Hand-over note after the visit to the rental firm

They hire out camera drones to film crews and survey teams, and want a 10-inch long-range FPV quadcopter, flown from a live picture in the pilot's goggles. Hirers crash them. A depot repairs them overnight and sends them out again. They expect to take 5,000 a year, without batteries.

What it must do:
- Carry 3 kg besides the battery. Crews bring different loads and won't place them with care.
- Give 45 N of thrust from each rotor at full throttle.
- Hover fully laden for 8 minutes on one pack.
- Hold picture and control at 5 km in open country. Picture is analog on 5.8 GHz, control on 868/915 MHz; the crews hold the licences.
- Let the camera be set from level to 40 degrees up.

What it must fit:
- Their packs: 6S, 25.2 V full, 8,000 mAh, 1.1 kg, 65 mm wide and 170 mm long, with XT90 plugs and 20 mm straps.
- Their spares: flight boards and video transmitters with M3 holes on a 30.5 mm square, motors with four M3 on a 19 mm circle, 19 mm cameras with M2 side screws, SMA antennas.
- Their cases: 650 x 580 x 180 mm inside, with propellers and antennas on and the pack out.

Mass without battery is at most 1.2 kg. Sites are dusty, with short grass, 0 to 40 °C; they don't fly in rain. A depot hand must be able to change a broken arm in 30 minutes with hand tools and no soldering.

Our factory cost should stay under 260 euros.

We have the usual means of a maker of small electromechanical goods: moulding, machining, sheet metal, printing, finishing and board assembly, with suppliers for castings, laminates, springs, motors, radios and fasteners.

**Design reasoning**

**What the rotors must lift**

I start with the weight. A craft near 1.06 kg, a 1.1 kg pack and 3 kg of load make 5.16 kg, so each rotor hovers at 12.7 N. Full throttle gives 4 x 45 = 180 N, 3.6 times the laden weight. Pack and load then press on their seat with 180 x 4.1 / 5.16 = 143 N. These two cases, and the crash that no sum covers, size the structure.

**Room between the discs**

The load can hang below or lie on top. Below, it needs legs. The antenna already tops out at 161 mm, so 70 mm of leg would overrun the 180 mm case. The load goes on top, and the belly stands only 2 mm off the floor on rubber feet.

On top, the pack lies just above the blades, which bend upward under thrust. A square layout with a 429 mm diagonal puts the motors 303 mm apart and leaves 49 mm between left and right discs. A 65 mm pack strapped too far aft would reach the blades. I set the motors 334 mm apart across and 269 mm along. That leaves 80 mm across for the pack, and 15 mm between the front and rear discs. The swept outline is 588 by 523 mm.

**Arms that a depot can change**

A frame cut in one piece is simple, but one bent corner scraps it. I use four separate arms, their roots clamped between two 3 mm plates. Each root has two M3 bolts and a 3 mm dowel, and its tail butts on its neighbour's. Left and right arms are the same plate turned over, so the depot stocks one arm.

Each arm is 7 mm thick and 12 mm wide, with four slots that save about 10 g. The slots narrow from 7 to 5 mm toward the root as the moment grows. The worst section is at the innermost slot: 45 N x 123 mm on two webs of 3.5 by 7 mm gives 97 MPa. 6061 yields at 276 MPa and would carry that, but 7075 yields at nearly twice the stress, which counts in a crash. I estimate 4 mm of lift at the motor and a natural frequency near 42 Hz, both to be tested. A 3 by 9 mm brace joins the front and rear motors on each side and stiffens the arms in plan.

Carbon laminate would be lighter, but its sheet costs several times as much as aluminium. The mass limit leaves room for aluminium, so the cost aim decides. Aluminium also takes heat from the speed controller. Its drawback is that a bent arm stays bent.

All the plates are drilled and routed, then anodised. A round cutter leaves no sharp inner corner, so the camera plates' slots get 0.9 mm reliefs.

The top plate is 2 mm thick, on eight 30 mm standoffs. If all 143 N lay between the four middle standoffs, 76 mm apart, the moment would be 143 x 76 / 8 = 1,360 N mm. That gives about 86 MPa in the narrowest net sections. A load heaped at mid-span would double it to about 170 MPa, still under 6061's yield. The 30 mm takes the transmitter with its heat sink (18.4 mm), the 4.2 mm battery leads over it, and about 7 mm to spare. A die-cut 2 mm rubber pad keeps the pack off the 1.65 mm screw heads.

**From 25 volts to 45 newtons**

On a 10-inch disc, two blades would carry 22.5 N each and three carry 15 N, so I take three. The pitch is 127 mm, which flattens the blade to 11 degrees at 103 mm radius and keeps the tip from stalling. I estimate 0.74 N m at 14,560 rpm for 45 N. The propellers are moulded in glass-filled nylon, in two hands so that the torques cancel.

Direct drive suits this, as a reducer would add mass and something to break. A winding of 900 rpm/V gives 60 / (2π x 900) = 0.0106 N m per ampere. Full thrust takes 70 A of the controller's 80 A peak. Hover, at about 0.2 N m, takes 19 A of its lasting 40 A. At 14,560 rpm the back-EMF is 16.2 V. The 6 V left of the pack's nominal 22.2 V must cover the losses in pack, leads and windings, which I have yet to work out.

We need 20,000 motors a year. Bought complete, they would weigh most on the cost, so we buy wound stators, magnets and bearings and make the other main parts. Base, bell cap, flux ring and shaft are turned, the cap and the ring each in one chucking. The shaft is hardened 420 steel, ground on its seats.

Lift goes from hub to nut to shaft, then through an M3 screw and a steel washer into the lower bearing. On the screw's 5 mm² that is 9 MPa. An O-ring above takes up only end play. The shaft's stud ends two thread pitches above the lock nut, so that the locking ring grips full thread.

**A camera that stays where it is put**

A servo would set the tilt in flight, but it costs money and breaks. Two M2 screws on wave washers clamp the camera between two 2.5 mm plates. At full thrust without a load the craft pulls 83 m/s². The 7.5 g camera, with its mass some 3 mm off the pivot, then turns with about 2 N mm. With friction of 0.2 at a 2 mm radius, 2.5 N on each of the two clamped faces holds that, which is little for an M2 screw. The tilt runs from level to 76 degrees.

**Current, heat and two radios**

The speed controller sits on the middle plate, with the flight controller above it, both on soft grommets. Two gap pads, 12 by 22 by 4 mm at 6 W/m K, lead heat into the plate at about 2.5 K/W each.

Four motors at their lasting current take 4 x 27 = 108 A from the pack, and the XT90 plug bears 90 A. The flight controller therefore throttles back to 90 A after 2 s.

Motor leads run on top of the arms in sawn ABS tube and moulded clips, taped down. Both have 0.7 mm floors, which hold the leads above the slot edges. The battery leads pass over the transmitter and out through a notch in the top plate. The video plug has five ways and the receiver's four, so they can't be swapped.

The 2.5 W transmitter, receiver, camera and antennas are bought. A soft TPU holder carries both antennas behind the decks, away from the metal, and gives in a crash. Another holds the capacitor.

**Building and mending**

Arms go under the middle plate, then the bottom plate, standoffs, motors and braces. Boards and leads follow, then tail, camera, top plate and propellers.

To change an arm, the hand takes out eight root bolts, four motor screws and the brace's two screws at its other end. All fourteen take a 2 mm key. The lead covers peel off, the motor stays on its leads, and the arm drops out.

**Against the note**

- Payload, 3 kg: not met with careless placing; the lift is to be tested. The sums above hold for a load near the centre and within the 80 mm between the discs; careless placing can break both conditions. Before release, a walled tray on the top plate must keep the load off the blades and near the centre, and be tested with badly placed loads. The load lies on the pack, so the walls must rise past it, and the note gives neither the pack's height nor the loads' sizes. With those from the firm, I have to work out the walls' height, the way for the straps and how far off centre a load may lie.
- Thrust, 45 N: to be tested, and for about 2 s only because of the plug. I estimate that 90 A lifts 1.7 times the laden weight. Their plug sets the 2 s, but motors and controller too bear 70 A only for seconds; is that enough for the crews? Full thrust can draw 4 x 70 = 280 A, three times the plug's rating; the firm must say whether its packs and plugs bear that for 2 s.
- Hover, 8 minutes: 8 Ah x 0.8 / 40 A = 9.6 minutes; to be tested.
- Range, 5 km: to be tested.
- Camera, level to 40 degrees: met, 0 to 76.
- Packs and spares: met. The pack has 80 mm between the discs and some 190 mm ahead of the leads' notch. The 20 mm straps pass between standoffs 76 mm apart, and the hole patterns, plug, camera width and antenna thread are theirs.
- Case: met as drawn, 588 x 523 x 161 mm; the tray must stay within the 180 mm too.
- Mass, 1.2 kg: about 1.06 kg by the parts list, to be weighed; tray and fuse must fit in the 140 g left. The 968 g that I set in my specification is missed by about 90 g; it would need carbon plates.
- Arm change: no soldering, met; 30 minutes to be timed.
- Dust, grass and 0 to 40 °C: to be tested. The bearings' shields are the motors' only seals. The belly is 2 mm off the ground, and the brace screws' heads only 0.35 mm.
- Cost, 260 euros: not costed; every part has to be priced before release. Aluminium plates, one arm for four corners, our own motors and the hand-set camera serve it.

Other weak spots remain. There is no fuse or switch, so the current limit rests on a firmware setting. A short after a crash could set the pack alight, so crews must pull the plug after every crash. Before release the positive lead also needs a fuse beside the plug, rated to pass full thrust, as a blown one drops the craft. A slow 200 A fuse would see at most 4 x 80 / 200 = 1.6 times its rating for the 2 s. Loose on its lead it could swing into the blades, so I have to work out a mount that ties it to the frame and clears pack and straps. The plug must lie under the rear strap for the same reason. A load on top also raises the centre of mass, so the flight controller's settings must be worked out for it and flown laden.

The model below has neither tray nor fuse yet.

design.py (build123d, millimetres) builds the pieces and their assembly, and ends with product, the parts list, where each made piece names the folder of its shop programs. Its other words: bodies: what moves as one, the first standing still; joins: how the copies of a body hold; joints: a tree, each at 0 in the pose drawn; holds_by: the pair that keeps a setting, or hand, or load; cables: drawn only; order: each copy with the way it comes from, and how far; show: about six seconds of the product at work; carries: the load of its use; yearly: how many are made in a year; spec: the ratings, loads, sizes and flows of such a product; drives: what moves each axis; tools: tool points with their payload; balances: it walks, flies, swims or balances. Part 1 of 2:

FILE: design.py
"""10-inch long-range FPV quadcopter. The nose points to -y; +x is the craft's own left."""
import math

from build123d import *


# ---------------------------------------------------------------- frame
MOTOR_X, MOTOR_Y = 167, 134.6
ARM_ANGLE = 34
FOOT_D, FOOT_H = 10, 2
BRACE_T, BOTTOM_T, ARM_T, MIDDLE_T, TOP_T, SIDE_T, PAD_T = 3, 3, 7, 3, 2, 2.5, 2
STANDOFF_L, STANDOFF_D, STANDOFF_WAIST, STANDOFF_END, STANDOFF_THREAD = 30, 5.5, 4.4, 5, 8
Z_ARM = FOOT_H + BRACE_T
Z_MIDDLE = Z_ARM + ARM_T
Z_DECK = Z_MIDDLE + MIDDLE_T
Z_TOP = Z_DECK + STANDOFF_L
Z_PAD = Z_TOP + TOP_T
M3_CLEAR, M2_CLEAR, WASHER_T = 3.2, 2.2, 0.5
NOSE_POST, ROOT_POST, TAIL_POST = (15, -84.5), (18, 38), (11.5, 111)
ROOT_BOLT, CLINCH_HOLE, COUNTERSINK = (21, 27.5), 4.2, 6.72
DOWEL_AT, DOWEL_D, DOWEL_L, DOWEL_FIT = (5, 24), 3, 12, 0.02  # tight by so much in the arm, loose by so much in the plates
STACK_PITCH = 30.5  # the 30.5 mm M3 pattern of flight stacks and video transmitters
STACK_ACCESS = 6.5
VTX_Y = 73
ARM_W, ARM_CORNER = 12, 2.3
MOTOR_PCD, MOTOR_RELIEF = 19, 7.5  # motor seat: four M3 on a 19 mm circle
ARM_SEAT = [(-20, 6), (-13, 7.6), (-9.5, 12), (-4.5, 12), (0, 9.8), (4.5, 12), (9.3, 11.4), (11.6, 7.6), (18, 6.6, 8), (25.5, 2.4, 3.2)]
ARM_ROOT = [(16, 42.6), (0.02, 37), (0.02, 17), (8, 17), (15, 22.5), (24.5, 22.5)]  # the left and the right tail butt on the centre line
ARM_SLOT_AT, ARM_SLOT_PITCH, ARM_SLOT_L, ARM_SLOT_W = -36, 26, 23, (7, 7, 6, 5)  # lightening slots under the leads, narrower as the moment grows
ARM_WINDOW = [(12, 4.2), (21.5, 2)]
BRACE_W, BRACE_END_W = 9, 10
BOTTOM_EDGE = [(5, 38), (17, 43), (22, 43), (25.8, 27), (21.5, 20), (21.5, 12), (19.5, 9)]
BOTTOM_WINDOW = (16, 20)
MIDDLE_EDGE = [(4, -98.5, 8), (10.5, -102), (16, -96, 12), (19.2, -85), (15.5, -78), (17.5, -47), (22, -42), (26.5, -27), (22, -19), (22, 19),
               (26.5, 27), (22, 42), (19, 47), (19.5, 60), (15, 65), (15, 81), (19.5, 86), (19, 93), (15.5, 116.5), (8, 117.5), (5, 115)]
STRAP_SLOT, STRAP_SLOT_AT = (4.5, 13), (7.5, -62)
MIDDLE_WINDOW, MIDDLE_WINDOW_Y = (12, 16), 49
TOP_EDGE = [(3.5, -86.5, 6), (7.5, -89.5, 6), (9.5, -95), (15, -92.5, 12), (20.5, -84, 4), (15.8, -76.5), (16.3, -53), (21.8, -44), (22, -35), (17.5, -30),
            (17.5, 30), (22, 35), (22, 41), (17.5, 46), (15.5, 84), (19.5, 91), (15.5, 112), (11, 117.5), (7.9, 114), (7.9, 103), (4, 101)]
DIAMOND, DIAMOND_PITCH = (11, 20), 29.5
TRIANGLE = [(2.6, 0), (10, -10), (10, 10)]
TOP_WINDOW = [(0, 50), (5.5, 55), (4.5, 74), (0, 79)]
VENT, VENT_AT, VENT_PITCH = [(-1.7, -0.7), (1.7, -2.7), (1.7, 0.7), (-1.7, 2.7)], (10.5, -69), 6
TIE_SLOT, FRONT_TIE_AT = (1.7, 4), (10.5, -54)
SMA_HOLE, SMA_HOLE_Y, SMA_TIE_X = 7, 94.5, 6
PAD_CORNER = 1
PAD_EDGE = [(8.5, -48), (14.6, -42), (14.6, -35), (17, -31), (17, 31), (14.6, 35), (14.6, 41), (16.5, 45), (15, 79), (11, 79), (4.8, 71), (5.5, 55), (0, 50)]

# ---------------------------------------------------------------- camera
CAMERA_W, CAMERA_FRONT, CAMERA_BACK = 19, 2.5, 9  # the 19 mm micro camera size
CAMERA_Y, CAMERA_Z, CAMERA_TILT, CAMERA_TILT_MAX = -92, 34.7, 30, 76  # flown at 0 to 40 degrees; the lens meets the top plate beyond 76
LENS_D, LENS_REACH, GLASS_D = 14, 10.8, 7
SIDE_TOP = Z_TOP + 0.04  # proud of the standoffs, so that the top plate clamps the camera plates
SIDE_EDGE = [(-100, Z_DECK), (-82, Z_DECK), (-82.5, 31), (-78.5, 40), (-78.5, SIDE_TOP), (-102.5, SIDE_TOP, 11), (-105.5, 33), (-97, 27), (-98, 21.5, 8), (-101, 18)]
TAB_L, LOWER_TAB_Y, UPPER_TAB_Y, TAB_PLAY, RELIEF_R = 6, -92.5, -84.5, 0.04, 0.9
SHEET_ROOM = 0.16  # outboard of each tab, for the thickness of rolled sheet and the width of the camera's case

# ---------------------------------------------------------------- motor 3115, heights over its seat
BELL_D, RING_Z, RING_EDGE = 37, (7, 25), 0.2
RING_BORE = 34  # a wall of 1.5 carries the magnets' flux at under 1.7 T
STATOR_D, STATOR_H, STATOR_Z, STATOR_BORE, SLOTS = 31, 15, 8, 15, 12
YOKE_D, TOOTH_W, SHOE_D, SLOT_GAP, COIL_RISE = 18, 2.4, 29, 1.6, 2.2
POLES, AIR_GAP, MAGNET_ARC, BOND = 14, 0.25, 19, 0.03
BEARING_BORE, BEARING_D, BEARING_W, BEARING_SEAT_D, BEARING_LOW, LAND_D = 6, 12, 4, 11.99, 2, 10.5
BASE_D, BASE_FOOT_D, BASE_FOOT_H, BASE_HUB_D, BASE_SHOULDER_D, BASE_WEB_R = 25.2, 6, 5, 17.2, 16.6, 2
BASE_H = STATOR_Z + STATOR_H
CAP_FLOOR, CAP_RIM, CAP_SEAT, CAP_SEAT_D, CAP_RECESS_D, CAP_BEVEL = 26, 27.5, 30.5, 15, 32.6, 0.9
SPOKES, SPOKE_W, WINDOW_D, WINDOW_R = 6, 2, (16.4, 32.2), 1.8
SERRATIONS, SERRATION_DEPTH = 12, 0.3
SPIGOT_D, SPIGOT_BORE, COMB_H, NOTCH_ARC = RING_BORE + 0.05, 32.4, 2, MAGNET_ARC + 0.2  # the spigot is pressed into the flux ring, and its comb holds each magnet at its pitch
SHAFT_Z = (BEARING_LOW, 47.2)
COLLAR_D, JOURNAL_D, CAP_FIT_D = 7.8, 5.99, 6.03
SHIM_D, SHIM_T, O_RING_ROOM = 8, 0.2, 0.8
COLLAR_Z = BASE_H + SHIM_T + O_RING_ROOM
PROP_THREAD, PROP_THREAD_L, SHAFT_TAP_L, CENTRE_HOLE = 5, 10.7, 6.5, 2
LEAD_IN = 0.3

# ---------------------------------------------------------------- propeller
HUB_D, HUB_H, HUB_BORE, HUB_DRAFT, BLADES = 16, 8, 5.03, 0.1, 3  # reamed to fit the M5 propeller shaft
CORE_D, CORE_DEPTH, CORE_PCD, CORES = 2.6, 6, 10.5, 6
PITCH, ROOT_ANGLE, CAMBER, NOSE_LAND, TAIL_LAND = 127, 24, 0.057, 0.3, 0.6  # 10 x 5 inches: the blade flattens toward the tip, so as not to stall
# radius, chord, y and z of the chord's middle, thickness
BLADE = [(5.5, 10.5, 0, 3.7, 5.4), (11, 12.5, -0.4, 3.3, 4.4), (18, 17.5, -1, 2.8, 3.4), (29, 22, -1.4, 2.6, 2.7), (45, 22.5, -1.2, 2.5, 2.1),
         (65, 21, -1, 2.4, 1.8), (85, 19, -1.3, 2.1, 1.6), (103, 15.5, -2.5, 1.7, 1.3), (117, 11, -4.1, 1.5, 1.1), (126.7, 6, -5.9, 1.3, 0.9)]
# The aerofoil's control points, from nose to tail: share of the chord, of the camber and of the thickness
AEROFOIL = [(0, 0, 0), (0.02, 0.1, 1), (0.3, 1.45, 1.4), (0.65, 1.45, 0.9), (1, 0, 0)]
SPINE_W, SPINE = 3, {29: -0.2, 45: 0.3, 65: 0.3, 85: 0.15, 103: -0.2}  # a ridge along the blade's back: its height at each radius

# ---------------------------------------------------------------- leads and their covers, measured along the arm from the motor
LEAD_D, LEAD_PITCH = 2.8, 2.9
SLEEVE_AT, SLEEVE_L = -25, 13
COVER_AT, COVER_L, COVER_W, COVER_H, COVER_WALL = -71, 78, 11, 5, 1
CLIP_AT, CLIP_L, CLIP_W, CLIP_BAND, CLIP_H, CLIP_STEP, DRAFT = -145.5, 21, (11.3, 12), 6, 4.7, 0.4, 1
TUNNEL_W, TUNNEL_H, TUNNEL_FLOOR, TUNNEL_R = 9, 2.9, 0.7, 0.6  # covers and clips are closed under the leads

# ---------------------------------------------------------------- electronics
BOARD_T, GROMMET_HOLE, GROMMET_D, GROMMET_SHORT, GROMMET_LONG, NUT_H, THIN_NUT_H = 1.6, 4, 6, 1.6, 4, 2.4, 1.5
ESC_W, ESC_L, ESC_TAB, FC_W = 52, 47, (28, 6), 37
Z_ESC = Z_DECK + NUT_H + GROMMET_SHORT
Z_FC = Z_ESC + BOARD_T + 2 * GROMMET_LONG
PHASE_PAD_X, PHASE_PAD_Y = 23.2, (11.4, 7.1, 2.8)
BATTERY_PAD = (8.6, 25.5)
CAPACITOR_PAD, CAPACITOR_RING = (2.5, 26), 2.2
CAPACITOR_LEAD_D, CAPACITOR_STUB = 1.7, 2.5
GAP_PAD, GAP_PAD_X = (12, 22), 15.5
STACK_PLUG_X, CAMERA_PLUG_X, REAR_PLUG_X = -4.5, 6, 6
WIRE_D, COAX_D = 0.8, 1.4
CAPACITOR_D, CAPACITOR_L, CAPACITOR_Y, CAPACITOR_Z = 12.5, 20, 29, 37.3
VTX_W, VTX_UPPER_W, VTX_BOARD_T, VTX_SHIELD_H, VTX_SPACER = 36.5, 24, 1.4, 4, 8
Z_VTX = Z_DECK + VTX_SPACER
RECEIVER, RECEIVER_Y = (12, 19, 3.5), 76
HOLDER_D, GRIP, SADDLE_H, SADDLE_Y, SADDLE_WALL, BRIDGE_H = 9.4, 0.1, 18, (41, 48), 1.3, 10.5
SLEEVE_GROOVES, GROOVE_PITCH, GROOVE_R, GROOVE_DEPTH = 3, 3, 1, 0.25
TURRET_W, TURRET_BACK, TURRET_TOP = 13.4, 127, 47
POCKET_W, POCKET_BACK, SHUT_OFF = 10, 125.2, 3  # the pocket's walls lean so far, since the mould's halves shut on each other in its openings
TAIL_WALL, PRONG_X, PRONG_W, PRONG_H, PRONG_END = 2.5, 10.5, 4.5, 6, 144.5
DIPOLE_Y, DIPOLE_Z, DIPOLE_L, DIPOLE_ROOT_D, DIPOLE_FEED = 135.5, 19.5, 126, 2.4, 15.5
SNAP_BLOCK_H, SNAP_SLIT = 7.5, 1.8
SMA_AT, SMA_LEAN, SMA_THREAD, SMA_HEX, SMA_WALL, SMA_HOLE_D = (0, 120.3, 40.8), 45, 6.35, 8, 3, 6.5  # SMA, 1/4-36 UNS
SMA_FLANGE, SMA_SCREWS, SMA_REACH = (16, 5.7, 1.65), 12.2, 8.4  # the two-hole SMA flange
SMA_NUT_Z, ANTENNA_L, ANTENNA_HEAD = (4, 12.5), 163, (15.5, 10)
PLUG_AT, PLUG_LEAN, PLUG_PITCH, PLUG_L, BATTERY_LEAD_D = (0, 128.2, 98.5), 15, 11, 30, 4.2  # XT90 battery plug

UP = (Align.CENTER, Align.CENTER, Align.MIN)
DOWN = (Align.CENTER, Align.CENTER, Align.MAX)
CORNERS = [(-1, 1), (-1, -1), (1, 1), (1, -1)]  # rotors 1 to 4: rear right, front right, rear left, front left


def both(x, y):
    return [(-x, y), (x, y)]


def four(x, y):
    return [(sx * x, sy * y) for sx, sy in CORNERS]


def turned(x, y, angle):
    c, s = math.cos(math.radians(angle)), math.sin(math.radians(angle))
    return x * c - y * s, x * s + y * c


def mirrored(half):
    """The whole of an outline that is symmetric about x = 0."""
    return half + [(-x, *rest) for x, *rest in reversed(half) if x]


def on_arm(x, y):
    """A place on the frame, in the rear left arm's own coordinates."""
    return turned(x - MOTOR_X, y - MOTOR_Y, -ARM_ANGLE)


POSTS = both(*NOSE_POST) + four(*ROOT_POST) + both(*TAIL_POST)
STACK = four(STACK_PITCH / 2, STACK_PITCH / 2)
VTX_HOLES = [(x, y + VTX_Y) for x, y in STACK]
MOTOR_HOLES = [turned(MOTOR_PCD / 2, 0, 45 + 90 * k) for k in range(4)]
SIDE_X = (CAMERA_W + SIDE_T) / 2


def rounded(points, radius):
    """A polygon with all its corners rounded; a point's third number is a radius of its own."""
    area = sum(a[0] * b[1] - a[1] * b[0] for a, b in zip(points, points[1:] + points[:1]))
    points = points if area > 0 else points[::-1]
    with BuildSketch() as sketch:
        with BuildLine():
            FilletPolyline(*[p[:2] for p in points], radius=[(*p, radius)[2] for p in points], close=True)
        make_face()
    return sketch.sketch


def section(points):
    """Half of a turned section, from (radius, height) pairs."""
    with BuildSketch(Plane.XZ) as sketch:
        with BuildLine():
            Polyline(*points, close=True)
        make_face()
    return sketch.sketch


def lattice(corner):
    """Three diamonds and four triangles, the same in the top plate and its pad."""
    w, l = DIAMOND[0] / 2, DIAMOND[1] / 2
    with BuildSketch() as sketch:
        with GridLocations(0, DIAMOND_PITCH, 1, 3):
            add(rounded([(0, -l), (w, 0), (0, l), (-w, 0)], corner))
        with GridLocations(0, DIAMOND_PITCH, 1, 2):
            for side in (-1, 1):
                add(rounded([(side * x, y) for x, y in TRIANGLE], corner))
    return sketch.sketch


def tab_slots(y):
    """Slots for the camera plates' tabs, snug at their ends and inboard, relieved sideways at their corners."""
    w, l = SIDE_T + TAB_PLAY + SHEET_ROOM, TAB_L + TAB_PLAY
    with BuildSketch() as sketch:
        with Locations(*both(SIDE_X + SHEET_ROOM / 2, y)):
            Rectangle(w, l)
            with GridLocations(w, l - 2 * RELIEF_R, 2, 2):
                Circle(RELIEF_R)
    return sketch.sketch


# ================================================================ frame
def make_arm():
    """Origin on the motor's axis, +x outward. Left and right arms are the same plate, turned over."""
    root = [on_arm(*p) for p in ARM_ROOT]
    aft = on_arm(MOTOR_X + (ARM_ROOT[0][1] - MOTOR_Y - ARM_W / 2 / math.cos(math.radians(ARM_ANGLE))) / math.tan(math.radians(ARM_ANGLE)), ARM_ROOT[0][1])
    fore = (root[-1][0] + ARM_T, -ARM_W / 2)
    edge = [aft, *root, fore, *[(x, -y, *radius) for x, y, *radius in ARM_SEAT], *reversed(ARM_SEAT)]
    with BuildPart() as arm:
        extrude(rounded(edge, ARM_CORNER), ARM_T)
        extrude(rounded(ARM_WINDOW + [(x, -y) for x, y in reversed(ARM_WINDOW)], 2.1), ARM_T, mode=Mode.SUBTRACT)
        with BuildSketch():
            for k, width in enumerate(ARM_SLOT_W):
                with Locations((ARM_SLOT_AT - k * ARM_SLOT_PITCH, 0)):
                    SlotOverall(ARM_SLOT_L, width)
        extrude(amount=ARM_T, mode=Mode.SUBTRACT)
        with Locations(*MOTOR_HOLES, on_arm(*ROOT_POST), on_arm(*ROOT_BOLT)):
            Hole(M3_CLEAR / 2)
        with Locations(on_arm(*DOWEL_AT)):
            Hole((DOWEL_D - DOWEL_FIT) / 2)
        Hole(MOTOR_RELIEF / 2)
    return arm.part


def make_brace():
    """Origin midway between two motors. It takes two screws of each."""
    dx, dy = turned(MOTOR_PCD / 2, 0, ARM_ANGLE + 45)
    with BuildPart() as brace:
        with BuildSketch() as plan:
            with Locations((-dx, 0)):
                Rectangle(BRACE_W, 2 * (MOTOR_Y - dy))
            for end in (-1, 1):
                with Locations((0, end * MOTOR_Y)):
                    SlotCenterToCenter(MOTOR_PCD, BRACE_END_W, rotation=end * (ARM_ANGLE + 45))
            fillet([v for v in plan.vertices() if abs(abs(v.X + dx) - BRACE_W / 2) < 1e-6 and abs(v.Y) < MOTOR_Y - dy], 3)
        extrude(amount=BRACE_T)
        with Locations(*[(k * dx, end * (MOTOR_Y + k * dy)) for k in (-1, 1) for end in (-1, 1)]):
            Hole(M3_CLEAR / 2)
    return brace.part


def make_bottom_plate():
    """Drawn with its countersinks up; they face the floor, so that no head stands under the belly."""
    half = BOTTOM_EDGE + [(x, -y) for x, y in reversed(BOTTOM_EDGE)]
    with BuildPart() as plate:
        extrude(rounded(mirrored(half), 3), BOTTOM_T)
        with BuildSketch():
            RectangleRounded(*BOTTOM_WINDOW, 3)
        extrude(amount=BOTTOM_T, mode=Mode.SUBTRACT)
        with Locations(Pos(0, 0, BOTTOM_T)), Locations(*four(*ROOT_POST), *four(*ROOT_BOLT)):
            CounterSinkHole(M3_CLEAR / 2, COUNTERSINK / 2, counter_sink_angle=90)
        with Locations(*four(*DOWEL_AT)):
            Hole((DOWEL_D + DOWEL_FIT) / 2)
        with Locations(*STACK):
            Hole(STACK_ACCESS / 2)
    return plate.part


def make_middle_plate():
    with BuildPart() as plate:
        extrude(rounded(mirrored(MIDDLE_EDGE), 3), MIDDLE_T)
        with BuildSketch():
            with Locations(*both(*STRAP_SLOT_AT)):
                RectangleRounded(*STRAP_SLOT, 1.5)
            with Locations((0, MIDDLE_WINDOW_Y)):
                RectangleRounded(*MIDDLE_WINDOW, 3)
            add(tab_slots(LOWER_TAB_Y))
        extrude(amount=MIDDLE_T, mode=Mode.SUBTRACT)
        with Locations(*POSTS, *STACK, *VTX_HOLES):
            Hole(M3_CLEAR / 2)
        with Locations(*four(*ROOT_BOLT)):
            Hole(CLINCH_HOLE / 2)
        with Locations(*four(*DOWEL_AT)):
            Hole((DOWEL_D + DOWEL_FIT) / 2)
    return plate.part


def make_top_plate():
    with BuildPart() as plate:
        extrude(rounded(mirrored(TOP_EDGE), 2), TOP_T)
        with BuildSketch():
            add(lattice(RELIEF_R))
            add(rounded(mirrored(TOP_WINDOW), 2))
            add(tab_slots(UPPER_TAB_Y))
            for side in (-1, 1):
                with Locations((side * VENT_AT[0], VENT_AT[1])), GridLocations(0, VENT_PITCH, 1, 3):
                    add(rounded([(side * x, y) for x, y in VENT], RELIEF_R))
            with Locations(*both(*FRONT_TIE_AT), *both(SMA_TIE_X, SMA_HOLE_Y)):
                SlotOverall(TIE_SLOT[1], TIE_SLOT[0], rotation=90)
        extrude(amount=TOP_T, mode=Mode.SUBTRACT)
        with Locations(*POSTS):
            Hole(M3_CLEAR / 2)
        with Locations((0, SMA_HOLE_Y)):
            Hole(SMA_HOLE / 2)
    return plate.part


def make_camera_plate():
    """Drawn flat: its x is the frame's y, its y the frame's z."""
    with BuildPart() as plate:
        with BuildSketch() as plan:
            add(rounded(SIDE_EDGE, 1.5))
            for y, z, depth in ((LOWER_TAB_Y, Z_DECK, MIDDLE_T), (UPPER_TAB_Y, SIDE_TOP, Z_PAD - SIDE_TOP)):
                with Locations((y, z)):
                    RectangleRounded(TAB_L, 2 * depth, 0.5)
                    with GridLocations(TAB_L + 2 * RELIEF_R, 0, 2, 1):
                        Circle(RELIEF_R, mode=Mode.SUBTRACT)
        extrude(amount=SIDE_T)
        with Locations((CAMERA_Y, CAMERA_Z)):
            Hole(M2_CLEAR / 2)
    return plate.part


def standoff_outline():
    r, waist, c = STANDOFF_D / 2, STANDOFF_WAIST / 2, 0.2
    low = [(r - c, 0), (r, c), (r, STANDOFF_END), (waist, STANDOFF_END + 1.5)]
    return low + [(x, STANDOFF_L - z) for x, z in reversed(low)]


def make_standoff():
    """Its two ends are knurled."""
    with BuildPart() as post:
        # M3 at both ends, each drilled 2 past its thread
        end = [(0, STANDOFF_THREAD + 2.75), (1.25, STANDOFF_THREAD + 2), (1.25, STANDOFF_THREAD), (1.5, STANDOFF_THREAD), (1.5, 0)]
        revolve(section(end + standoff_outline() + [(x, STANDOFF_L - z) for x, z in reversed(end)]), Axis.Z)
    return post.part


def make_battery_pad():
    with BuildPart() as pad:
        extrude(rounded(mirrored(PAD_EDGE), PAD_CORNER), PAD_T)
        extrude(lattice(RELIEF_R), PAD_T, mode=Mode.SUBTRACT)
    return pad.part


def make_lead_cover():
    """A flat tube round the three leads of a motor."""
    with BuildPart() as cover:
        with BuildSketch(Plane.YZ) as profile:
            Rectangle(COVER_W, COVER_H, align=(Align.CENTER, Align.MIN))
            fillet(profile.vertices().group_by(Axis.Y)[-1], COVER_WALL)
            with Locations((0, TUNNEL_FLOOR)):
                RectangleRounded(TUNNEL_W, COVER_H - COVER_WALL - TUNNEL_FLOOR, TUNNEL_R, align=(Align.CENTER, Align.MIN), mode=Mode.SUBTRACT)
        extrude(amount=COVER_L / 2, both=True)
    return cover.part


def clip_tunnel(side):
    """Half of the way through a clip; it widens from the middle to the mouth."""
    with BuildPart() as tunnel:
        with BuildSketch(Plane.YZ):
            with Locations((0, TUNNEL_FLOOR + TUNNEL_H / 2)):
                RectangleRounded(TUNNEL_W, TUNNEL_H, TUNNEL_R)
        extrude(amount=side * CLIP_L, taper=-DRAFT / 2)
    return tunnel.part


def make_lead_clip():
    """A short cover with a raised band at each end."""
    with BuildPart() as clip:
        with BuildSketch():
            with GridLocations(CLIP_L - CLIP_BAND, 0, 2, 1):
                Rectangle(CLIP_BAND, CLIP_W[1])
        extrude(amount=CLIP_H, taper=DRAFT)
        with BuildSketch():
            Rectangle(CLIP_L - CLIP_BAND, CLIP_W[0])
        extrude(amount=CLIP_H - CLIP_STEP, taper=DRAFT)
        fillet(clip.edges().filter_by(Axis.X).filter_by_position(Axis.Z, CLIP_H - CLIP_STEP, CLIP_H).filter_by(lambda e: abs(e.center().Y) > COVER_W / 3), 0.6)
        add([clip_tunnel(-1), clip_tunnel(1)], mode=Mode.SUBTRACT)
    return clip.part


SMA_PLACE = Location(SMA_AT, (-SMA_LEAN, 0, 0))
SMA_HOLES = [(0, -SMA_SCREWS / 2), (0, SMA_SCREWS / 2)]


def tail_pocket():
    """The hollow of the antenna's turret, open below and in front; the socket's flange lies against its roof."""
    front, back, roof = TAIL_POST[1], POCKET_BACK, SMA_AT[1] + SMA_AT[2] - SMA_WALL * math.sqrt(2)
    with BuildPart() as pocket:
        with BuildSketch(Plane.XY.offset(Z_DECK)):
            with Locations((0, (front + back) / 2)):
                Rectangle(POCKET_W, back - front)
        extrude(amount=TURRET_TOP - TAIL_WALL - Z_DECK, taper=SHUT_OFF)
        split(bisect_by=Plane((0, roof, 0), z_dir=(0, 1, 1)), keep=Keep.BOTTOM)
        with BuildSketch(Plane.XY.offset(Z_DECK)):  # way for the dipole's cable
            with Locations((0, TURRET_BACK - 1)):
                Rectangle(3, 3 * TAIL_WALL)
        extrude(amount=PRONG_H, taper=SHUT_OFF)
    return pocket.part


def tail_side_cores(side):
    """What the mould's side slide forms: the recess in a sleeve, the slit seat that the dipole snaps into, and a hole for a tie."""
    x, y = TAIL_POST
    with BuildPart() as cores:
        with BuildSketch(Plane.YZ.offset(side * (x + STANDOFF_D / 2 + 0.8))):
            with Locations((y - 1.2, Z_DECK + STANDOFF_L / 2 + 1)):
                RectangleRounded(5.6, 22, 2)
        extrude(amount=side * 5)
        with BuildSketch(Plane.YZ.offset(side * (PRONG_X - PRONG_W))):
            with Locations((DIPOLE_Y, DIPOLE_Z)):
                Circle(DIPOLE_ROOT_D / 2)
                mouth = Z_DECK + SNAP_BLOCK_H - DIPOLE_Z
                Polygon(*mirrored([(SNAP_SLIT / 2, 0), (SNAP_SLIT / 2, mouth - 1.2), (DIPOLE_ROOT_D / 2 + 0.3, mouth)]), align=None)
            with Locations((PRONG_END - 3.5, DIPOLE_Z - 1)):
                Circle(1)
        extrude(amount=side * 14)
    return cores.part


def make_tail_holder():
    """Drawn where it stands: sleeves on the tail standoffs, a turret for the antenna's socket, two prongs for the dipole."""
    x, y = TAIL_POST
    wall = y + HOLDER_D / 2 - TAIL_WALL
    with BuildPart() as holder:
        with BuildSketch(Plane.XY.offset(Z_DECK)):
            with Locations((0, (wall + TURRET_BACK) / 2)):
                Rectangle(TURRET_W, TURRET_BACK - wall)
        extrude(amount=TURRET_TOP - Z_DECK, taper=DRAFT)
        split(bisect_by=Plane(SMA_PLACE), keep=Keep.BOTTOM)
        with BuildSketch(Plane.XY.offset(Z_DECK)):
            with Locations((0, wall + 0.8)):
                Rectangle(2 * x, TAIL_WALL + 0.5)
        extrude(amount=STANDOFF_L - 1, taper=DRAFT)
        with BuildSketch(Plane.XY.offset(Z_DECK)):
            with Locations(*both(x, y - 1)):
                SlotCenterToCenter(2, HOLDER_D, rotation=90)
        extrude(amount=STANDOFF_L, taper=DRAFT)
        for start, end, width, height in ((y + 1, PRONG_END, PRONG_W, PRONG_H), (DIPOLE_Y - 3.5, PRONG_END - 1.5, PRONG_W + 0.6, SNAP_BLOCK_H)):
            with BuildSketch(Plane.XY.offset(Z_DECK)):
                with Locations(*both(PRONG_X, (start + end) / 2)):
                    RectangleRounded(width, end - start, 1)
            extrude(amount=height, taper=DRAFT)
        add([tail_pocket(), tail_side_cores(-1), tail_side_cores(1)], mode=Mode.SUBTRACT)
        with Locations(SMA_PLACE):
            Hole(SMA_HOLE_D / 2, SMA_WALL + 1)
            with Locations(*SMA_HOLES):
                Hole(M2_CLEAR / 2, SMA_WALL + 1)
        with Locations(*both(x, y)):
            Hole(STANDOFF_D / 2 - GRIP, 2 * Z_TOP)
    return holder.part


def make_capacitor_holder():
    """Drawn where it stands: ribbed sleeves on the rear root standoffs, and a bridge with a ring."""
    x, y = ROOT_POST
    front, back = SADDLE_Y
    with BuildPart() as holder:
        with BuildSketch(Plane.XY.offset(Z_TOP)):
            with Locations((0, (front + back) / 2 - 0.3)):
                Rectangle(2 * CAPACITOR_D, back - front)
        extrude(amount=-SADDLE_H, taper=DRAFT)
        with BuildSketch(Plane.XZ):
            with Locations((0, CAPACITOR_Z)):
                Circle(CAPACITOR_D / 2 + SADDLE_WALL)
        extrude(amount=-2 * back, mode=Mode.INTERSECT)
        with BuildSketch(Plane.XY.offset(Z_TOP)):
            with Locations(*both(x, y)):
                Circle(HOLDER_D / 2 - 0.3)
        extrude(amount=-SADDLE_H, taper=DRAFT)
        with Locations(*[(px, py, Z_TOP - SADDLE_H + k * GROOVE_PITCH) for px, py in both(x, y) for k in range(1, SLEEVE_GROOVES + 1)]):
            Torus(HOLDER_D / 2 - 0.5 - GROOVE_DEPTH + GROOVE_R, GROOVE_R, mode=Mode.SUBTRACT)
        with BuildSketch(Plane.XY.offset(Z_TOP)):
            add(rounded(mirrored([(x - 3.5, back - 4), (x - 2.5, y), (x + 1, y), (x, back)]), 1))
        extrude(amount=-BRIDGE_H, taper=DRAFT)
        with BuildSketch(Plane.XY.offset(Z_TOP)):
            with Locations((0, (front + back) / 2 - 0.3)):
                Rectangle(CAPACITOR_D + 2 * SADDLE_WALL, back - front)
        extrude(amount=CAPACITOR_Z - Z_TOP, taper=DRAFT)
        with BuildSketch(Plane.XZ):
            with Locations((0, CAPACITOR_Z)):
                Circle(CAPACITOR_D / 2 - GRIP)
        extrude(amount=-2 * back, mode=Mode.SUBTRACT)
        with Locations(*both(x, y)):
            Hole(STANDOFF_D / 2 - GRIP, 2 * Z_TOP)
    return holder.part


# ================================================================ motor: the pieces are drawn at their heights over the seat, but the bearings, the O-ring and the plain rings at z = 0
def base_outline():
    tube, c = STATOR_BORE / 2 - BOND, LEAD_IN
    return [(BASE_D / 2, 0), (BASE_D / 2, BASE_FOOT_H), (BASE_SHOULDER_D / 2, BASE_FOOT_H), (BASE_SHOULDER_D / 2, STATOR_Z), (tube, STATOR_Z), (tube, BASE_H - c), (tube - c, BASE_H)]


def base_spider():
    """Four feet on the hub; the leads leave between two of them."""
    with BuildSketch() as sketch:
        Circle(BASE_HUB_D / 2)
        for angle in (45, -45):
            SlotCenterToCenter(MOTOR_PCD, BASE_FOOT_D, rotation=angle)
        fillet([v for v in sketch.vertices() if abs(math.hypot(v.X, v.Y) - BASE_HUB_D / 2) < 1e-4 and min(abs(v.X), abs(v.Y)) > 1], BASE_WEB_R)
    return sketch.sketch


def make_motor_base():
    seat, land, c = BEARING_SEAT_D / 2, LAND_D / 2, LEAD_IN
    bore = [(seat + c, BASE_H), (seat, BASE_H - c), (seat, BASE_H - BEARING_W), (land, BASE_H - BEARING_W),
            (land, BEARING_LOW + BEARING_W), (seat, BEARING_LOW + BEARING_W), (seat, c), (seat + c, 0)]
    with BuildPart() as base:
        revolve(section(base_outline() + bore), Axis.Z)
        with BuildSketch():
            Circle(BASE_D)
            add(base_spider(), mode=Mode.SUBTRACT)
        extrude(amount=BASE_FOOT_H, mode=Mode.SUBTRACT)
        with Locations(*MOTOR_HOLES):
            Cylinder(1.5, BASE_FOOT_H, align=UP, mode=Mode.SUBTRACT)
    return base.part


def cap_window():
    with BuildSketch() as sketch:
        Circle(WINDOW_D[1] / 2)
        Circle(WINDOW_D[0] / 2, mode=Mode.SUBTRACT)
        apex = SPOKE_W / 2 / math.sin(math.pi / SPOKES)
        dx, dy = turned(BELL_D, 0, 180 / SPOKES)
        Polygon((apex, 0), (apex + dx, -dy), (apex + dx, dy), align=None, mode=Mode.INTERSECT)
        fillet(sketch.vertices().filter_by(lambda v: abs(v.Y) > 1), WINDOW_R)
    return sketch.sketch


def cap_crown():
    """The cap's upper side, from the propeller's seat out to the rim."""
    r = BELL_D / 2
    return [(CAP_SEAT_D / 2, CAP_SEAT), (CAP_SEAT_D / 2 + 0.6, CAP_SEAT - 0.6), (CAP_RECESS_D / 2, CAP_RIM), (r - CAP_BEVEL, CAP_RIM), (r, CAP_RIM - CAP_BEVEL), (r, RING_Z[1])]


def make_bell_cap():
    bore, spigot, low, c = BEARING_BORE / 2, SPIGOT_D / 2, BASE_H - COMB_H, LEAD_IN
    under = [(spigot, RING_Z[1]), (spigot, low + c), (spigot - c, low), (SPIGOT_BORE / 2, low), (SPIGOT_BORE / 2, CAP_FLOOR), (bore + c, CAP_FLOOR), (bore, CAP_FLOOR + c)]
    with BuildPart() as cap:
        revolve(section([(bore, CAP_SEAT), *cap_crown(), *under]), Axis.Z)
        with BuildSketch(Plane.XY.offset(low)):  # a notch for the end of each magnet
            with PolarLocations(0, POLES):
                Polygon((0, 0), turned(BELL_D, 0, -NOTCH_ARC / 2), turned(BELL_D, 0, NOTCH_ARC / 2), align=None)
        extrude(amount=COMB_H, mode=Mode.SUBTRACT)
        with BuildSketch(Plane.XY.offset(CAP_FLOOR)):
            with PolarLocations(0, SPOKES):
                add(cap_window())
        extrude(amount=CAP_SEAT - CAP_FLOOR, mode=Mode.SUBTRACT)
        for k in range(SERRATIONS // 2):  # vees across the seat bite into the propeller's hub
            with BuildSketch(Plane.XZ.rotated((0, 0, k * 360 / SERRATIONS))):
                Polygon((0, CAP_SEAT - SERRATION_DEPTH), (1, CAP_SEAT - SERRATION_DEPTH + 1), (-1, CAP_SEAT - SERRATION_DEPTH + 1), align=None)
            extrude(amount=CAP_SEAT_D, both=True, mode=Mode.SUBTRACT)
    return cap.part


def make_flux_ring():
    (low, high), r, bore, c = RING_Z, BELL_D / 2, RING_BORE / 2, RING_EDGE
    with BuildPart() as ring:
        revolve(section([(bore, low), (r - c, low), (r, low + c), (r, high - c), (r - c, high), (bore + c, high), (bore, high - c)]), Axis.Z)
    return ring.part


def shaft_outline(stock=0.0):
    """From the lower end up; stock is left on the two ground seats."""
    (low, high), c = SHAFT_Z, LEAD_IN
    journal, fit, stud = JOURNAL_D / 2 + stock, CAP_FIT_D / 2 + stock, PROP_THREAD / 2
    return [(journal - c, low), (journal, low + c), (journal, COLLAR_Z), (COLLAR_D / 2, COLLAR_Z), (COLLAR_D / 2, CAP_FLOOR), (fit, CAP_FLOOR),
            (fit, CAP_SEAT - 1), (stud, CAP_SEAT - 0.4), (stud, high - 0.5), (stud - 0.5, high)]


def make_motor_shaft():
    low, high = SHAFT_Z
    tapped = [(0, low + SHAFT_TAP_L + 2.75), (1.25, low + SHAFT_TAP_L + 2), (1.25, low + SHAFT_TAP_L), (1.5, low + SHAFT_TAP_L), (1.5, low)]
    with BuildPart() as shaft:
        revolve(section(tapped + shaft_outline() + [(CENTRE_HOLE / 2, high), (0, high - CENTRE_HOLE / 2)]), Axis.Z)
    return shaft.part


def make_magnet():
    inner, outer = STATOR_D / 2 + AIR_GAP, RING_BORE / 2 - BOND
    with BuildPart() as magnet:
        revolve(section([(inner, STATOR_Z), (outer, STATOR_Z), (outer, BASE_H), (inner, BASE_H)]), Axis.Z, MAGNET_ARC)
    return magnet.part


def make_stator_core():
    with BuildPart() as core:
        with BuildSketch(Plane.XY.offset(STATOR_Z)):
            Circle(STATOR_D / 2)
            Circle(SHOE_D / 2, mode=Mode.SUBTRACT)
            with PolarLocations(STATOR_D / 2, SLOTS, 180 / SLOTS):
                Rectangle(4, SLOT_GAP, mode=Mode.SUBTRACT)
            with PolarLocations((STATOR_D + STATOR_BORE) / 4, SLOTS):
                Rectangle((STATOR_D - STATOR_BORE) / 2 - 1, TOOTH_W)
            Circle(YOKE_D / 2)
            Circle(STATOR_BORE / 2, mode=Mode.SUBTRACT)
        extrude(amount=STATOR_H)
    return core.part


def make_winding():
    """Twelve coils, and the ring of links under them."""
    inner, outer = YOKE_D / 2 + 0.3, SHOE_D / 2 - 0.6
    with BuildPart() as coil:
        for r in (inner, outer):
            with BuildSketch(Plane.YZ.offset(r)):
                with Locations((0, STATOR_Z + STATOR_H / 2)):
                    RectangleRounded(2 * r * math.tan(math.pi / SLOTS) - 0.4, STATOR_H + 2 * COIL_RISE, 1.8)
        loft()
        with Locations((outer, 0, STATOR_Z)):
            Box(outer, TOOTH_W, STATOR_H, align=UP, mode=Mode.SUBTRACT)
    with BuildPart() as winding:
        with PolarLocations(0, SLOTS):
            add(coil.part)
        low = STATOR_Z - COIL_RISE
        revolve(section([(inner + 1, low - 0.3), (inner + 3, low - 0.3), (inner + 3, low + 0.5), (inner + 1, low + 0.5)]), Axis.Z)
    return winding.part


def make_ring(outer, inner, height):
    with BuildPart() as ring:
        Cylinder(outer / 2, height, align=UP)
        Hole(inner / 2)
    return ring.part


def make_bearing_ring(inner):
    """The row of balls is drawn as a rib on the outer ring, which runs in the inner ring's groove."""
    gap, mid = 0.05 * inner, BEARING_W / 2
    face = 3.85 if inner else 4.05
    race = [(face, 0), (face, mid - 0.8 - gap), (3.5 - gap, mid - 0.4 - gap), (3.5 - gap, mid + 0.4 + gap), (face, mid + 0.8 + gap), (face, BEARING_W)]
    r = (BEARING_BORE if inner else BEARING_D) / 2
    with BuildPart() as ring:
        revolve(section([(r, 0), *race, (r, BEARING_W)]), Axis.Z)
    return ring.part


def make_o_ring():
    with BuildPart() as ring:
        Torus(BEARING_BORE / 2 + 0.5, 0.5)
    return ring.part


# ================================================================ propeller
def blade_curve(row, side, hand):
    """Control points of the blade's upper face (side 1), lower face (-1) or mean line (0) at one radius."""
    r, chord, y, z, thickness = row
    across, up = turned(chord, 0, min(math.degrees(math.atan(PITCH / (2 * math.pi * r))), ROOT_ANGLE))
    swell = thickness - (NOSE_LAND + TAIL_LAND) / 2
    return [(r, hand * (y + across * (0.5 - s)), z + up * (0.5 - s) + arch * CAMBER * chord + side * (NOSE_LAND + (TAIL_LAND - NOSE_LAND) * s + full * swell) / 2)
            for s, arch, full in AEROFOIL]


def blade_section(row, hand):
    upper, lower = blade_curve(row, 1, hand), blade_curve(row, -1, hand)
    with BuildLine() as line:
        Bezier(*upper)
        Line(upper[-1], lower[-1])
        Bezier(*reversed(lower))
        Line(lower[0], upper[0])
    return Face(line.wire())


def spine_section(row, hand):
    """A flat triangle, half sunk into the blade's back."""
    back = Edge.make_bezier(*blade_curve(row, 1, hand))
    apex, along = back @ 0.45 + Vector(0, 0, SPINE[row[0]]), back % 0.45 * SPINE_W / 2
    return Face(Wire.make_polygon([apex, apex + along - Vector(0, 0, 0.6), apex - along - Vector(0, 0, 0.6)]))


def make_propeller(hand):
    """hand 1 turns anticlockwise seen from above, -1 clockwise."""
    r, bore = HUB_D / 2, HUB_BORE / 2
    with BuildPart() as propeller:
        revolve(section([(bore, 0), (r - HUB_DRAFT, 0), (r, HUB_H / 2), (r - HUB_DRAFT, HUB_H), (bore, HUB_H)]), Axis.Z)
        for angle in range(0, 360, 360 // BLADES):
            loft([blade_section(row, hand).rotate(Axis.Z, angle) for row in BLADE])
            loft([spine_section(row, hand).rotate(Axis.Z, angle) for row in BLADE if row[0] in SPINE])
        with PolarLocations(CORE_PCD / 2, CORES, 180 / CORES):
            Cone(CORE_D / 2, CORE_D / 2 - HUB_DRAFT, CORE_DEPTH, align=UP, mode=Mode.SUBTRACT)
    return propeller.part


def make_propeller_ccw():
    return make_propeller(1)


def make_propeller_cw():
    return make_propeller(-1)


# ================================================================ boards
def make_speed_controller():
    w, l, tab = ESC_W / 2, ESC_L / 2, ESC_TAB[0] / 2
    with BuildPart() as board:
        extrude(rounded(mirrored([(w, -l), (w, l), (tab, l), (tab, l + ESC_TAB[1])]), 2), BOARD_T)
        with Locations(*STACK):
            Hole(GROMMET_HOLE / 2)
    return board.part


def make_flight_controller():
    with BuildPart() as board:
        with BuildSketch():
            RectangleRounded(FC_W, FC_W, (FC_W - STACK_PITCH) / 2)
        extrude(amount=BOARD_T)
        with Locations(*STACK):
            Hole(GROMMET_HOLE / 2)
    return board.part


# ================================================================ bought parts
def make_button_screw(length):
    """ISO 7380 M3."""
    with BuildPart() as screw:
        with BuildSketch(Plane.XZ):
            with BuildLine():
                Polyline((1.3, 1.65), (0, 1.65), (0, -length), (1.15, -length), (1.5, 0.35 - length), (1.5, 0), (2.85, 0), (2.85, 0.3))
                ThreePointArc((2.85, 0.3), (2.2, 1.1), (1.3, 1.65))
            make_face()
        revolve(axis=Axis.Z)
        with BuildSketch(Plane.XY.offset(0.5)):
            RegularPolygon(1, 6, major_radius=False)
        extrude(amount=2, mode=Mode.SUBTRACT)
    return screw.part


def make_countersunk_screw(length):
    """ISO 10642 M3."""
    with BuildPart() as screw:
        revolve(section([(0, -length), (1.2, -length), (1.5, 0.3 - length), (1.5, 1.5 - COUNTERSINK / 2), (COUNTERSINK / 2, 0), (0, 0)]), Axis.Z)
        with BuildSketch():
            RegularPolygon(1, 6, major_radius=False)
        extrude(amount=-1.3, mode=Mode.SUBTRACT)
    return screw.part


def make_dowel():
    """ISO 2338."""
    with BuildPart() as dowel:
        Cylinder(DOWEL_D / 2, DOWEL_L, align=UP)
        chamfer(dowel.edges().filter_by(GeomType.CIRCLE), LEAD_IN)
    return dowel.part


def make_gap_pad():
    """It fills the room between the deck and the speed controller, whose low transistors sink into it."""
    with BuildPart() as pad:
        Box(*GAP_PAD, Z_ESC - Z_DECK, align=UP)
    return pad.part


def make_cap_screw(d, length, head, key):
    """ISO 4762."""
    with BuildPart() as screw:
        revolve(section([(0, -length), (0.38 * d, -length), (d / 2, 0.12 * d - length), (d / 2, 0), (head / 2, 0), (head / 2, 0.9 * d), (0.45 * head, d), (0, d)]), Axis.Z)
        with BuildSketch(Plane.XY.offset(0.45 * d)):
            RegularPolygon(key / 2, 6, major_radius=False)
        extrude(amount=d, mode=Mode.SUBTRACT)
    return screw.part


def make_hexagon(flats, height, bore):
    with BuildPart() as nut:
        with BuildSketch():
            RegularPolygon(flats / 2, 6, major_radius=False)
        extrude(amount=height)
        Hole(bore / 2)
    return nut.part


def make_press_nut():
    with BuildPart() as nut:
        revolve(section([(1.5, -0.9), (CLINCH_HOLE / 2, -0.9), (CLINCH_HOLE / 2, 0), (3.15, 0), (3.15, 1.5), (1.5, 1.5)]), Axis.Z)
    return nut.part


def make_propeller_nut():
    """DIN 6926 M5."""
    with BuildPart() as nut:
        revolve(section([(0, 0), (5.9, 0), (5.9, 1), (3.9, 2), (3.9, 6.4), (3.3, 7.1), (0, 7.1)]), Axis.Z)
        with BuildSketch():
            RegularPolygon(4, 6, major_radius=False)
        extrude(amount=5.3)
        Hole(PROP_THREAD / 2)
    return nut.part


def make_foot():
    with BuildPart() as foot:
        Cone(0.42 * FOOT_D, FOOT_D / 2, FOOT_H, align=DOWN)
    return foot.part


def make_grommet():
    """z = 0 is the middle of its groove; the long end is up."""
    r, neck, t = GROMMET_D / 2, GROMMET_HOLE / 2, BOARD_T / 2
    with BuildPart() as grommet:
        revolve(section([(1.5, -t - GROMMET_SHORT), (r, -t - GROMMET_SHORT), (r, -t), (neck, -t), (neck, t), (r, t), (r, t + GROMMET_LONG), (1.5, t + GROMMET_LONG)]), Axis.Z)
    return grommet.part


def make_lead_sleeve():
    with BuildPart() as sleeve:
        with BuildSketch(Plane.YZ):
            with Locations((0, TUNNEL_FLOOR + TUNNEL_H / 2)):
                SlotCenterToCenter(2 * LEAD_PITCH, TUNNEL_H + 2 * TUNNEL_FLOOR)
                SlotCenterToCenter(2 * LEAD_PITCH, LEAD_D, mode=Mode.SUBTRACT)
        extrude(amount=SLEEVE_L / 2, both=True)
    return sleeve.part


def make_camera():
    """Origin on the pivot; it looks along +z."""
    with BuildPart() as camera:
        with BuildSketch(Plane.XY.offset(-CAMERA_BACK)):
            RectangleRounded(CAMERA_W, CAMERA_W, 2)
        extrude(amount=CAMERA_BACK + CAMERA_FRONT)
        chamfer(camera.edges().group_by(Axis.Z)[-1], 0.6)
        r = LENS_D / 2
        revolve(section([(0, 0), (r - 1, 0), (r - 1, 6), (r, 6.5), (r, LENS_REACH - 0.4), (r - 0.4, LENS_REACH), (GLASS_D / 2 + 0.5, LENS_REACH),
                         (GLASS_D / 2, LENS_REACH - 0.5), (GLASS_D / 2, LENS_REACH - 2), (0, LENS_REACH - 2)]), Axis.Z)
        with Locations((0, 5, -CAMERA_BACK)):  # socket for the three wires
            Box(6, 3.5, 2, align=DOWN)
        for side in (-1, 1):
            with Locations(Location((side * CAMERA_W / 2, 0, 0), (0, side * 90, 0))):
                Hole(1, 3.5)
    return camera.part


def make_camera_lens():
    with BuildPart() as lens:
        with BuildSketch(Plane.XZ):
            with BuildLine():
                Polyline((0, LENS_REACH - 0.2), (0, LENS_REACH - 2), (GLASS_D / 2, LENS_REACH - 2), (GLASS_D / 2, LENS_REACH - 1.2))
                TangentArc((0, LENS_REACH - 0.2), (GLASS_D / 2, LENS_REACH - 1.2), tangent=(1, 0))
            make_face()
        revolve(axis=Axis.Z)
    return lens.part


def make_transmitter_board():
    with BuildPart() as board:
        with BuildSketch() as plan:
            Rectangle(STACK_PITCH, VTX_W - 2)
            with Locations(*STACK):
                Circle((VTX_W - STACK_PITCH) / 2)
        extrude(amount=VTX_BOARD_T)
        with Locations(*STACK):
            Hole(M3_CLEAR / 2)
    return board.part


def make_transmitter_shield():
    with BuildPart() as shield:
        with BuildSketch(Plane.XY.offset(VTX_BOARD_T)):
            RectangleRounded(VTX_UPPER_W, VTX_W - 4, 1)
        extrude(amount=VTX_SHIELD_H)
    return shield.part

def make_transmitter_sink():
    with BuildPart() as sink:
        with BuildSketch(Plane.XY.offset(VTX_BOARD_T + VTX_SHIELD_H)):
            RectangleRounded(VTX_UPPER_W + 0.6, VTX_W, 1.5)
        extrude(amount=VTX_BOARD_T + 0.6)
        with BuildSketch(sink.faces().sort_by(Axis.Z)[-1]):
            with GridLocations(4.8, 5, 5, 6):
                Rectangle(2.4, 3)
        extrude(amount=3)
    return sink.part


def make_receiver():
    with BuildPart() as receiver:
        Box(*RECEIVER, align=UP)
        fillet(receiver.edges().filter_by(Axis.Y), 1)
    return receiver.part


def make_capacitor():
    """Its legs are cut short, soldered to two wires and sleeved."""
    with BuildPart() as capacitor:
        Cylinder(CAPACITOR_D / 2, CAPACITOR_L, align=UP)
        fillet(capacitor.edges().filter_by(GeomType.CIRCLE), 0.6)
        with Locations(*both(CAPACITOR_PAD[0], 0)):
            Cylinder(CAPACITOR_LEAD_D / 2 + 0.2, CAPACITOR_STUB, align=DOWN)
    return capacitor.part


def make_dipole():
    """Along z, with its feed in the middle."""
    end, root = DIPOLE_L / 2, PRONG_X + PRONG_W / 2 + 1
    half = [(DIPOLE_ROOT_D / 2, root), (0.65, root + 1), (0.65, end - 11), (1.05, end - 10), (1.05, end), (0, end)]
    with BuildPart() as dipole:
        revolve(section([(r, -z) for r, z in reversed(half)] + half), Axis.Z)
        with Locations((0, -1, 0)):
            Box(4, 6, DIPOLE_FEED)
    return dipole.part


def make_antenna_socket():
    """SMA jack with a two-hole flange, tapped M2; z = 0 is the outer face of the wall that it is fixed in."""
    length, width, thickness = SMA_FLANGE
    with BuildPart() as jack:
        with BuildSketch(Plane.XY.offset(-SMA_WALL)):
            SlotOverall(length, width, rotation=90)
            with Locations(*SMA_HOLES):
                Circle(1, mode=Mode.SUBTRACT)
        extrude(amount=-thickness)
        revolve(section([(0, -10), (1.6, -10), (1.6, -SMA_WALL), (SMA_THREAD / 2, -SMA_WALL), (SMA_THREAD / 2, SMA_REACH), (0, SMA_REACH)]), Axis.Z)
    return jack.part


def make_antenna_plug():
    low, high = SMA_NUT_Z
    with BuildPart() as plug:
        with BuildSketch(Plane.XY.offset(high)):
            RegularPolygon(SMA_HEX / 2, 6, major_radius=False)
        extrude(amount=-6)
        with Locations((0, 0, low)):
            Cylinder(SMA_HEX / 2 - 0.3, high - low, align=UP)
            Cylinder(SMA_THREAD / 2, SMA_REACH - low, align=UP, mode=Mode.SUBTRACT)
    return plug.part


def make_antenna():
    """A stepped strain relief, the stem, and a neck under the cap."""
    r, foot, top = ANTENNA_HEAD[0] / 2, SMA_NUT_Z[1], ANTENNA_L
    neck = top - ANTENNA_HEAD[1]
    relief = [(0, foot), (3, foot), (3, foot + 9), (2.6, foot + 9.5), (2.6, foot + 14), (2.2, foot + 14.5), (2.1, foot + 20), (1.7, foot + 21)]
    with BuildPart() as antenna:
        revolve(section([*relief, (1.7, neck - 7.5), (2.6, neck - 7.5), (2.8, neck - 3), (r, neck), (r, top - 0.8), (r - 0.8, top), (0, top)]), Axis.Z)
    return antenna.part


def make_battery_plug():
    """XT90 housing with its tapered lead cap; the leads enter at z = 0."""
    def key(w, t):
        return rounded([(-w / 2, -t / 5), (t / 3 - w / 2, -t / 2), (w / 2, -t / 2, 2), (w / 2, t / 2, 2), (t / 3 - w / 2, t / 2), (-w / 2, t / 5)], 0.8)

    with BuildPart() as plug:
        for w, t, z in ((17.5, 7.5, 0), (20, 9.2, 8)):
            with BuildSketch(Plane.XY.offset(z)):
                add(key(w, t))
        loft()
        for w, t, low, high in ((21.6, 10.4, 8, 9.4), (20.6, 9.8, 9.4, PLUG_L)):  # the cap's collar, and the housing
            with BuildSketch(Plane.XY.offset(low)):
                add(key(w, t))
            extrude(amount=high - low)
        with Locations(*[(0.5, side * y, z) for side in (-1, 1) for y, z in ((4, 2.8), (4.3, 5.6))]):  # grip ribs
            Cylinder(0.55, 11, rotation=(0, 90, 0))
        with Locations((0, -4.9, 11.5), (0, 4.9, 11.5)):  # slots that the cap latches in
            Box(10, 1.6, 0.9, mode=Mode.SUBTRACT)
        with BuildSketch(Plane.XY.offset(PLUG_L)):
            add(key(18.6, 7.8))
        extrude(amount=-11, mode=Mode.SUBTRACT)
        with Locations(*both(PLUG_PITCH / 2, 0)):
            Hole(2.25)
    return plug.part


def make_plug_contact():
    """A pin that is slit crosswise, so that it springs."""
    with BuildPart() as contact:
        revolve(section([(0, 4), (2.25, 4), (2.25, PLUG_L - 1.2), (1.7, PLUG_L - 0.4), (0, PLUG_L - 0.4)]), Axis.Z)
        with Locations((0, 0, PLUG_L)), PolarLocations(0, 2, angular_range=180):
            Box(5, 0.5, 8, align=DOWN, mode=Mode.SUBTRACT)
    return contact.part


# ================================================================ places
def arm_place(sx, sy):
    """On top of an arm, at its motor's axis; +x points outward."""
    return Location((sx * MOTOR_X, sy * MOTOR_Y, Z_MIDDLE), (0, 0, math.degrees(math.atan2(sy * math.sin(math.radians(ARM_ANGLE)), sx * math.cos(math.radians(ARM_ANGLE))))))


FLIP = Rot(180, 0, 0)
SEATS = [arm_place(*c) for c in CORNERS]
BELLS = [Location((sx * MOTOR_X, sy * MOTOR_Y, Z_MIDDLE), (0, 0, -90 * sy)) for sx, sy in CORNERS]
HANDS = [sx * sy for sx, sy in CORNERS]
CAMERA_PLACE = Location((0, CAMERA_Y, CAMERA_Z), (90 - CAMERA_TILT, 0, 0))
PIVOTS = [Location((side * (CAMERA_W / 2 + SIDE_T), CAMERA_Y, CAMERA_Z), (0, side * 90, 0)) for side in (-1, 1)]
PLUG_PLACE = Location(PLUG_AT, (-PLUG_LEAN, 0, 0))
VTX_PLACE = Pos(0, VTX_Y, Z_VTX)
BEARING_Z = (BEARING_LOW, BASE_H - BEARING_W)
BRACED = [MOTOR_HOLES[0::2] if hand > 0 else MOTOR_HOLES[1::2] for hand in HANDS]
UNBRACED = [MOTOR_HOLES[1::2] if hand > 0 else MOTOR_HOLES[0::2] for hand in HANDS]

if __name__ == "__main__":
    arm, brace, camera_plate, standoff = make_arm(), make_brace(), make_camera_plate(), make_standoff()
    cover, clip, sleeve, foot, grommet = make_lead_cover(), make_lead_clip(), make_lead_sleeve(), make_foot(), make_grommet()
    base, cap, flux_ring, shaft, magnet = make_motor_base(), make_bell_cap(), make_flux_ring(), make_motor_shaft(), make_magnet()
    core, winding, o_ring, shim = make_stator_core(), make_winding(), make_o_ring(), make_ring(SHIM_D, BEARING_BORE, SHIM_T)
    inner_ring, outer_ring = make_bearing_ring(True), make_bearing_ring(False)
    ccw, cw, propeller_nut, press_nut, contact = make_propeller_ccw(), make_propeller_cw(), make_propeller_nut(), make_press_nut(), make_plug_contact()
    button = {length: make_button_screw(length) for length in (5, 6, 8, 10, 12, 14, 22)}
    countersunk = {length: make_countersunk_screw(length) for length in (16, 20)}
    dowel, gap_pad, socket_screw = make_dowel(), make_gap_pad(), make_cap_screw(2, 5, 3.8, 1.5)
    camera_screw, camera_washer, washer = make_cap_screw(2, 6, 3.8, 1.5), make_ring(4.5, M2_CLEAR, WASHER_T), make_ring(7, M3_CLEAR, WASHER_T)
    nut, thin_nut, spacer = make_hexagon(5.5, NUT_H, 3), make_hexagon(5.5, THIN_NUT_H, 3), make_hexagon(5, VTX_SPACER, 3)
    assembly = Compound(children=[
        Pos(0, 0, Z_MIDDLE) * make_middle_plate(),  # Middle plate-1
        Pos(0, 0, Z_ARM) * FLIP * make_bottom_plate(),  # Bottom plate-1
        Pos(0, 0, Z_TOP) * make_top_plate(),  # Top plate-1
        Pos(0, 0, Z_PAD) * make_battery_pad(),  # Battery pad-1
        *[seat * (Pos(0, 0, -ARM_T) if hand > 0 else FLIP) * arm for seat, hand in zip(SEATS, HANDS)],  # Arm
        *[Location((side * MOTOR_X, 0, FOOT_H), (0, 0, 90 - 90 * side)) * brace for side in (-1, 1)],  # Brace
        *[Pos(side * SIDE_X - SIDE_T / 2, 0, 0) * Plane.YZ.location * camera_plate for side in (-1, 1)],  # Camera plate
        *[Pos(x, y, Z_DECK) * standoff for x, y in POSTS],  # Standoff
        *[Pos(x, y, Z_DECK) * press_nut for x, y in four(*ROOT_BOLT)],  # Press nut
        *[Pos(x, y, Z_ARM - BOTTOM_T) * FLIP * countersunk[20] for x, y in four(*ROOT_POST)],  # Standoff bolt
        *[Pos(x, y, Z_ARM - BOTTOM_T) * FLIP * countersunk[16] for x, y in four(*ROOT_BOLT)],  # Root bolt
        *[Pos(x, y, Z_ARM + (ARM_T - DOWEL_L) / 2) * dowel for x, y in four(*DOWEL_AT)],  # Root dowel
        *[Pos(x, y, Z_MIDDLE) * FLIP * button[10] for x, y in both(*NOSE_POST) + both(*TAIL_POST)],  # Deck screw
        *[Pos(x, y, Z_PAD) * button[8] for x, y in POSTS],  # Top screw
        *[seat * Pos(0, 0, FOOT_H - Z_MIDDLE) * foot for seat in SEATS],  # Foot
        *[seat * Pos(COVER_AT, 0, 0) * cover for seat in SEATS],  # Lead cover
        *[seat * Pos(CLIP_AT, 0, 0) * clip for seat in SEATS],  # Lead clip
        *[seat * Pos(SLEEVE_AT, 0, 0) * sleeve for seat in SEATS],  # Lead sleeve
        *[seat * base for seat in SEATS],  # Motor base
        *[seat * core for seat in SEATS],  # Stator core
        *[seat * winding for seat in SEATS],  # Stator winding
        *[seat * Pos(0, 0, z) * outer_ring for seat in SEATS for z in BEARING_Z],  # Bearing outer ring
        *[seat * Pos(0, 0, z) * inner_ring for seat in SEATS for z in BEARING_Z],  # Bearing inner ring
        *[seat * Pos(x, y, -ARM_T - WASHER_T) * washer for seat, holes in zip(SEATS, UNBRACED) for x, y in holes],  # Motor washer
        *[seat * Pos(x, y, -ARM_T - WASHER_T) * FLIP * button[12] for seat, holes in zip(SEATS, UNBRACED) for x, y in holes],  # Motor screw
        *[seat * Pos(x, y, -ARM_T - BRACE_T) * FLIP * button[14] for seat, holes in zip(SEATS, BRACED) for x, y in holes],  # Brace screw
        *[bell * shaft for bell in BELLS],  # Motor shaft
        *[bell * cap for bell in BELLS],  # Bell cap
        *[bell * flux_ring for bell in BELLS],  # Flux ring
        *[bell * Rot(0, 0, k * 360 / POLES - MAGNET_ARC / 2) * magnet for bell in BELLS for k in range(POLES)],  # Magnet
        *[bell * Pos(0, 0, COLLAR_Z - O_RING_ROOM / 2) * o_ring for bell in BELLS],  # Preload ring
        *[bell * Pos(0, 0, BASE_H) * shim for bell in BELLS],  # Bearing shim
        *[bell * Pos(0, 0, SHAFT_Z[0] - WASHER_T) * washer for bell in BELLS],  # Bell washer
        *[bell * Pos(0, 0, SHAFT_Z[0] - WASHER_T) * FLIP * button[6] for bell in BELLS],  # Bell screw
        *[bell * Pos(0, 0, CAP_SEAT) * ccw for bell, hand in zip(BELLS, HANDS) if hand > 0],  # Propeller CCW
        *[bell * Pos(0, 0, CAP_SEAT) * cw for bell, hand in zip(BELLS, HANDS) if hand < 0],  # Propeller CW
        *[bell * Pos(0, 0, CAP_SEAT + HUB_H) * propeller_nut for bell in BELLS],  # Propeller nut
        *[Pos(x, y, Z_MIDDLE) * FLIP * button[22] for x, y in STACK],  # Stack screw
        *[Pos(x, y, Z_DECK) * nut for x, y in STACK],  # Stack nut
        *[Pos(x, y, Z_FC + BOARD_T + GROMMET_SHORT) * thin_nut for x, y in STACK],  # Stack top nut
        *[Pos(x, y, z + BOARD_T / 2) * Rot(turn, 0, 0) * grommet for z, turn in ((Z_ESC, 0), (Z_FC, 180)) for x, y in STACK],  # Grommet
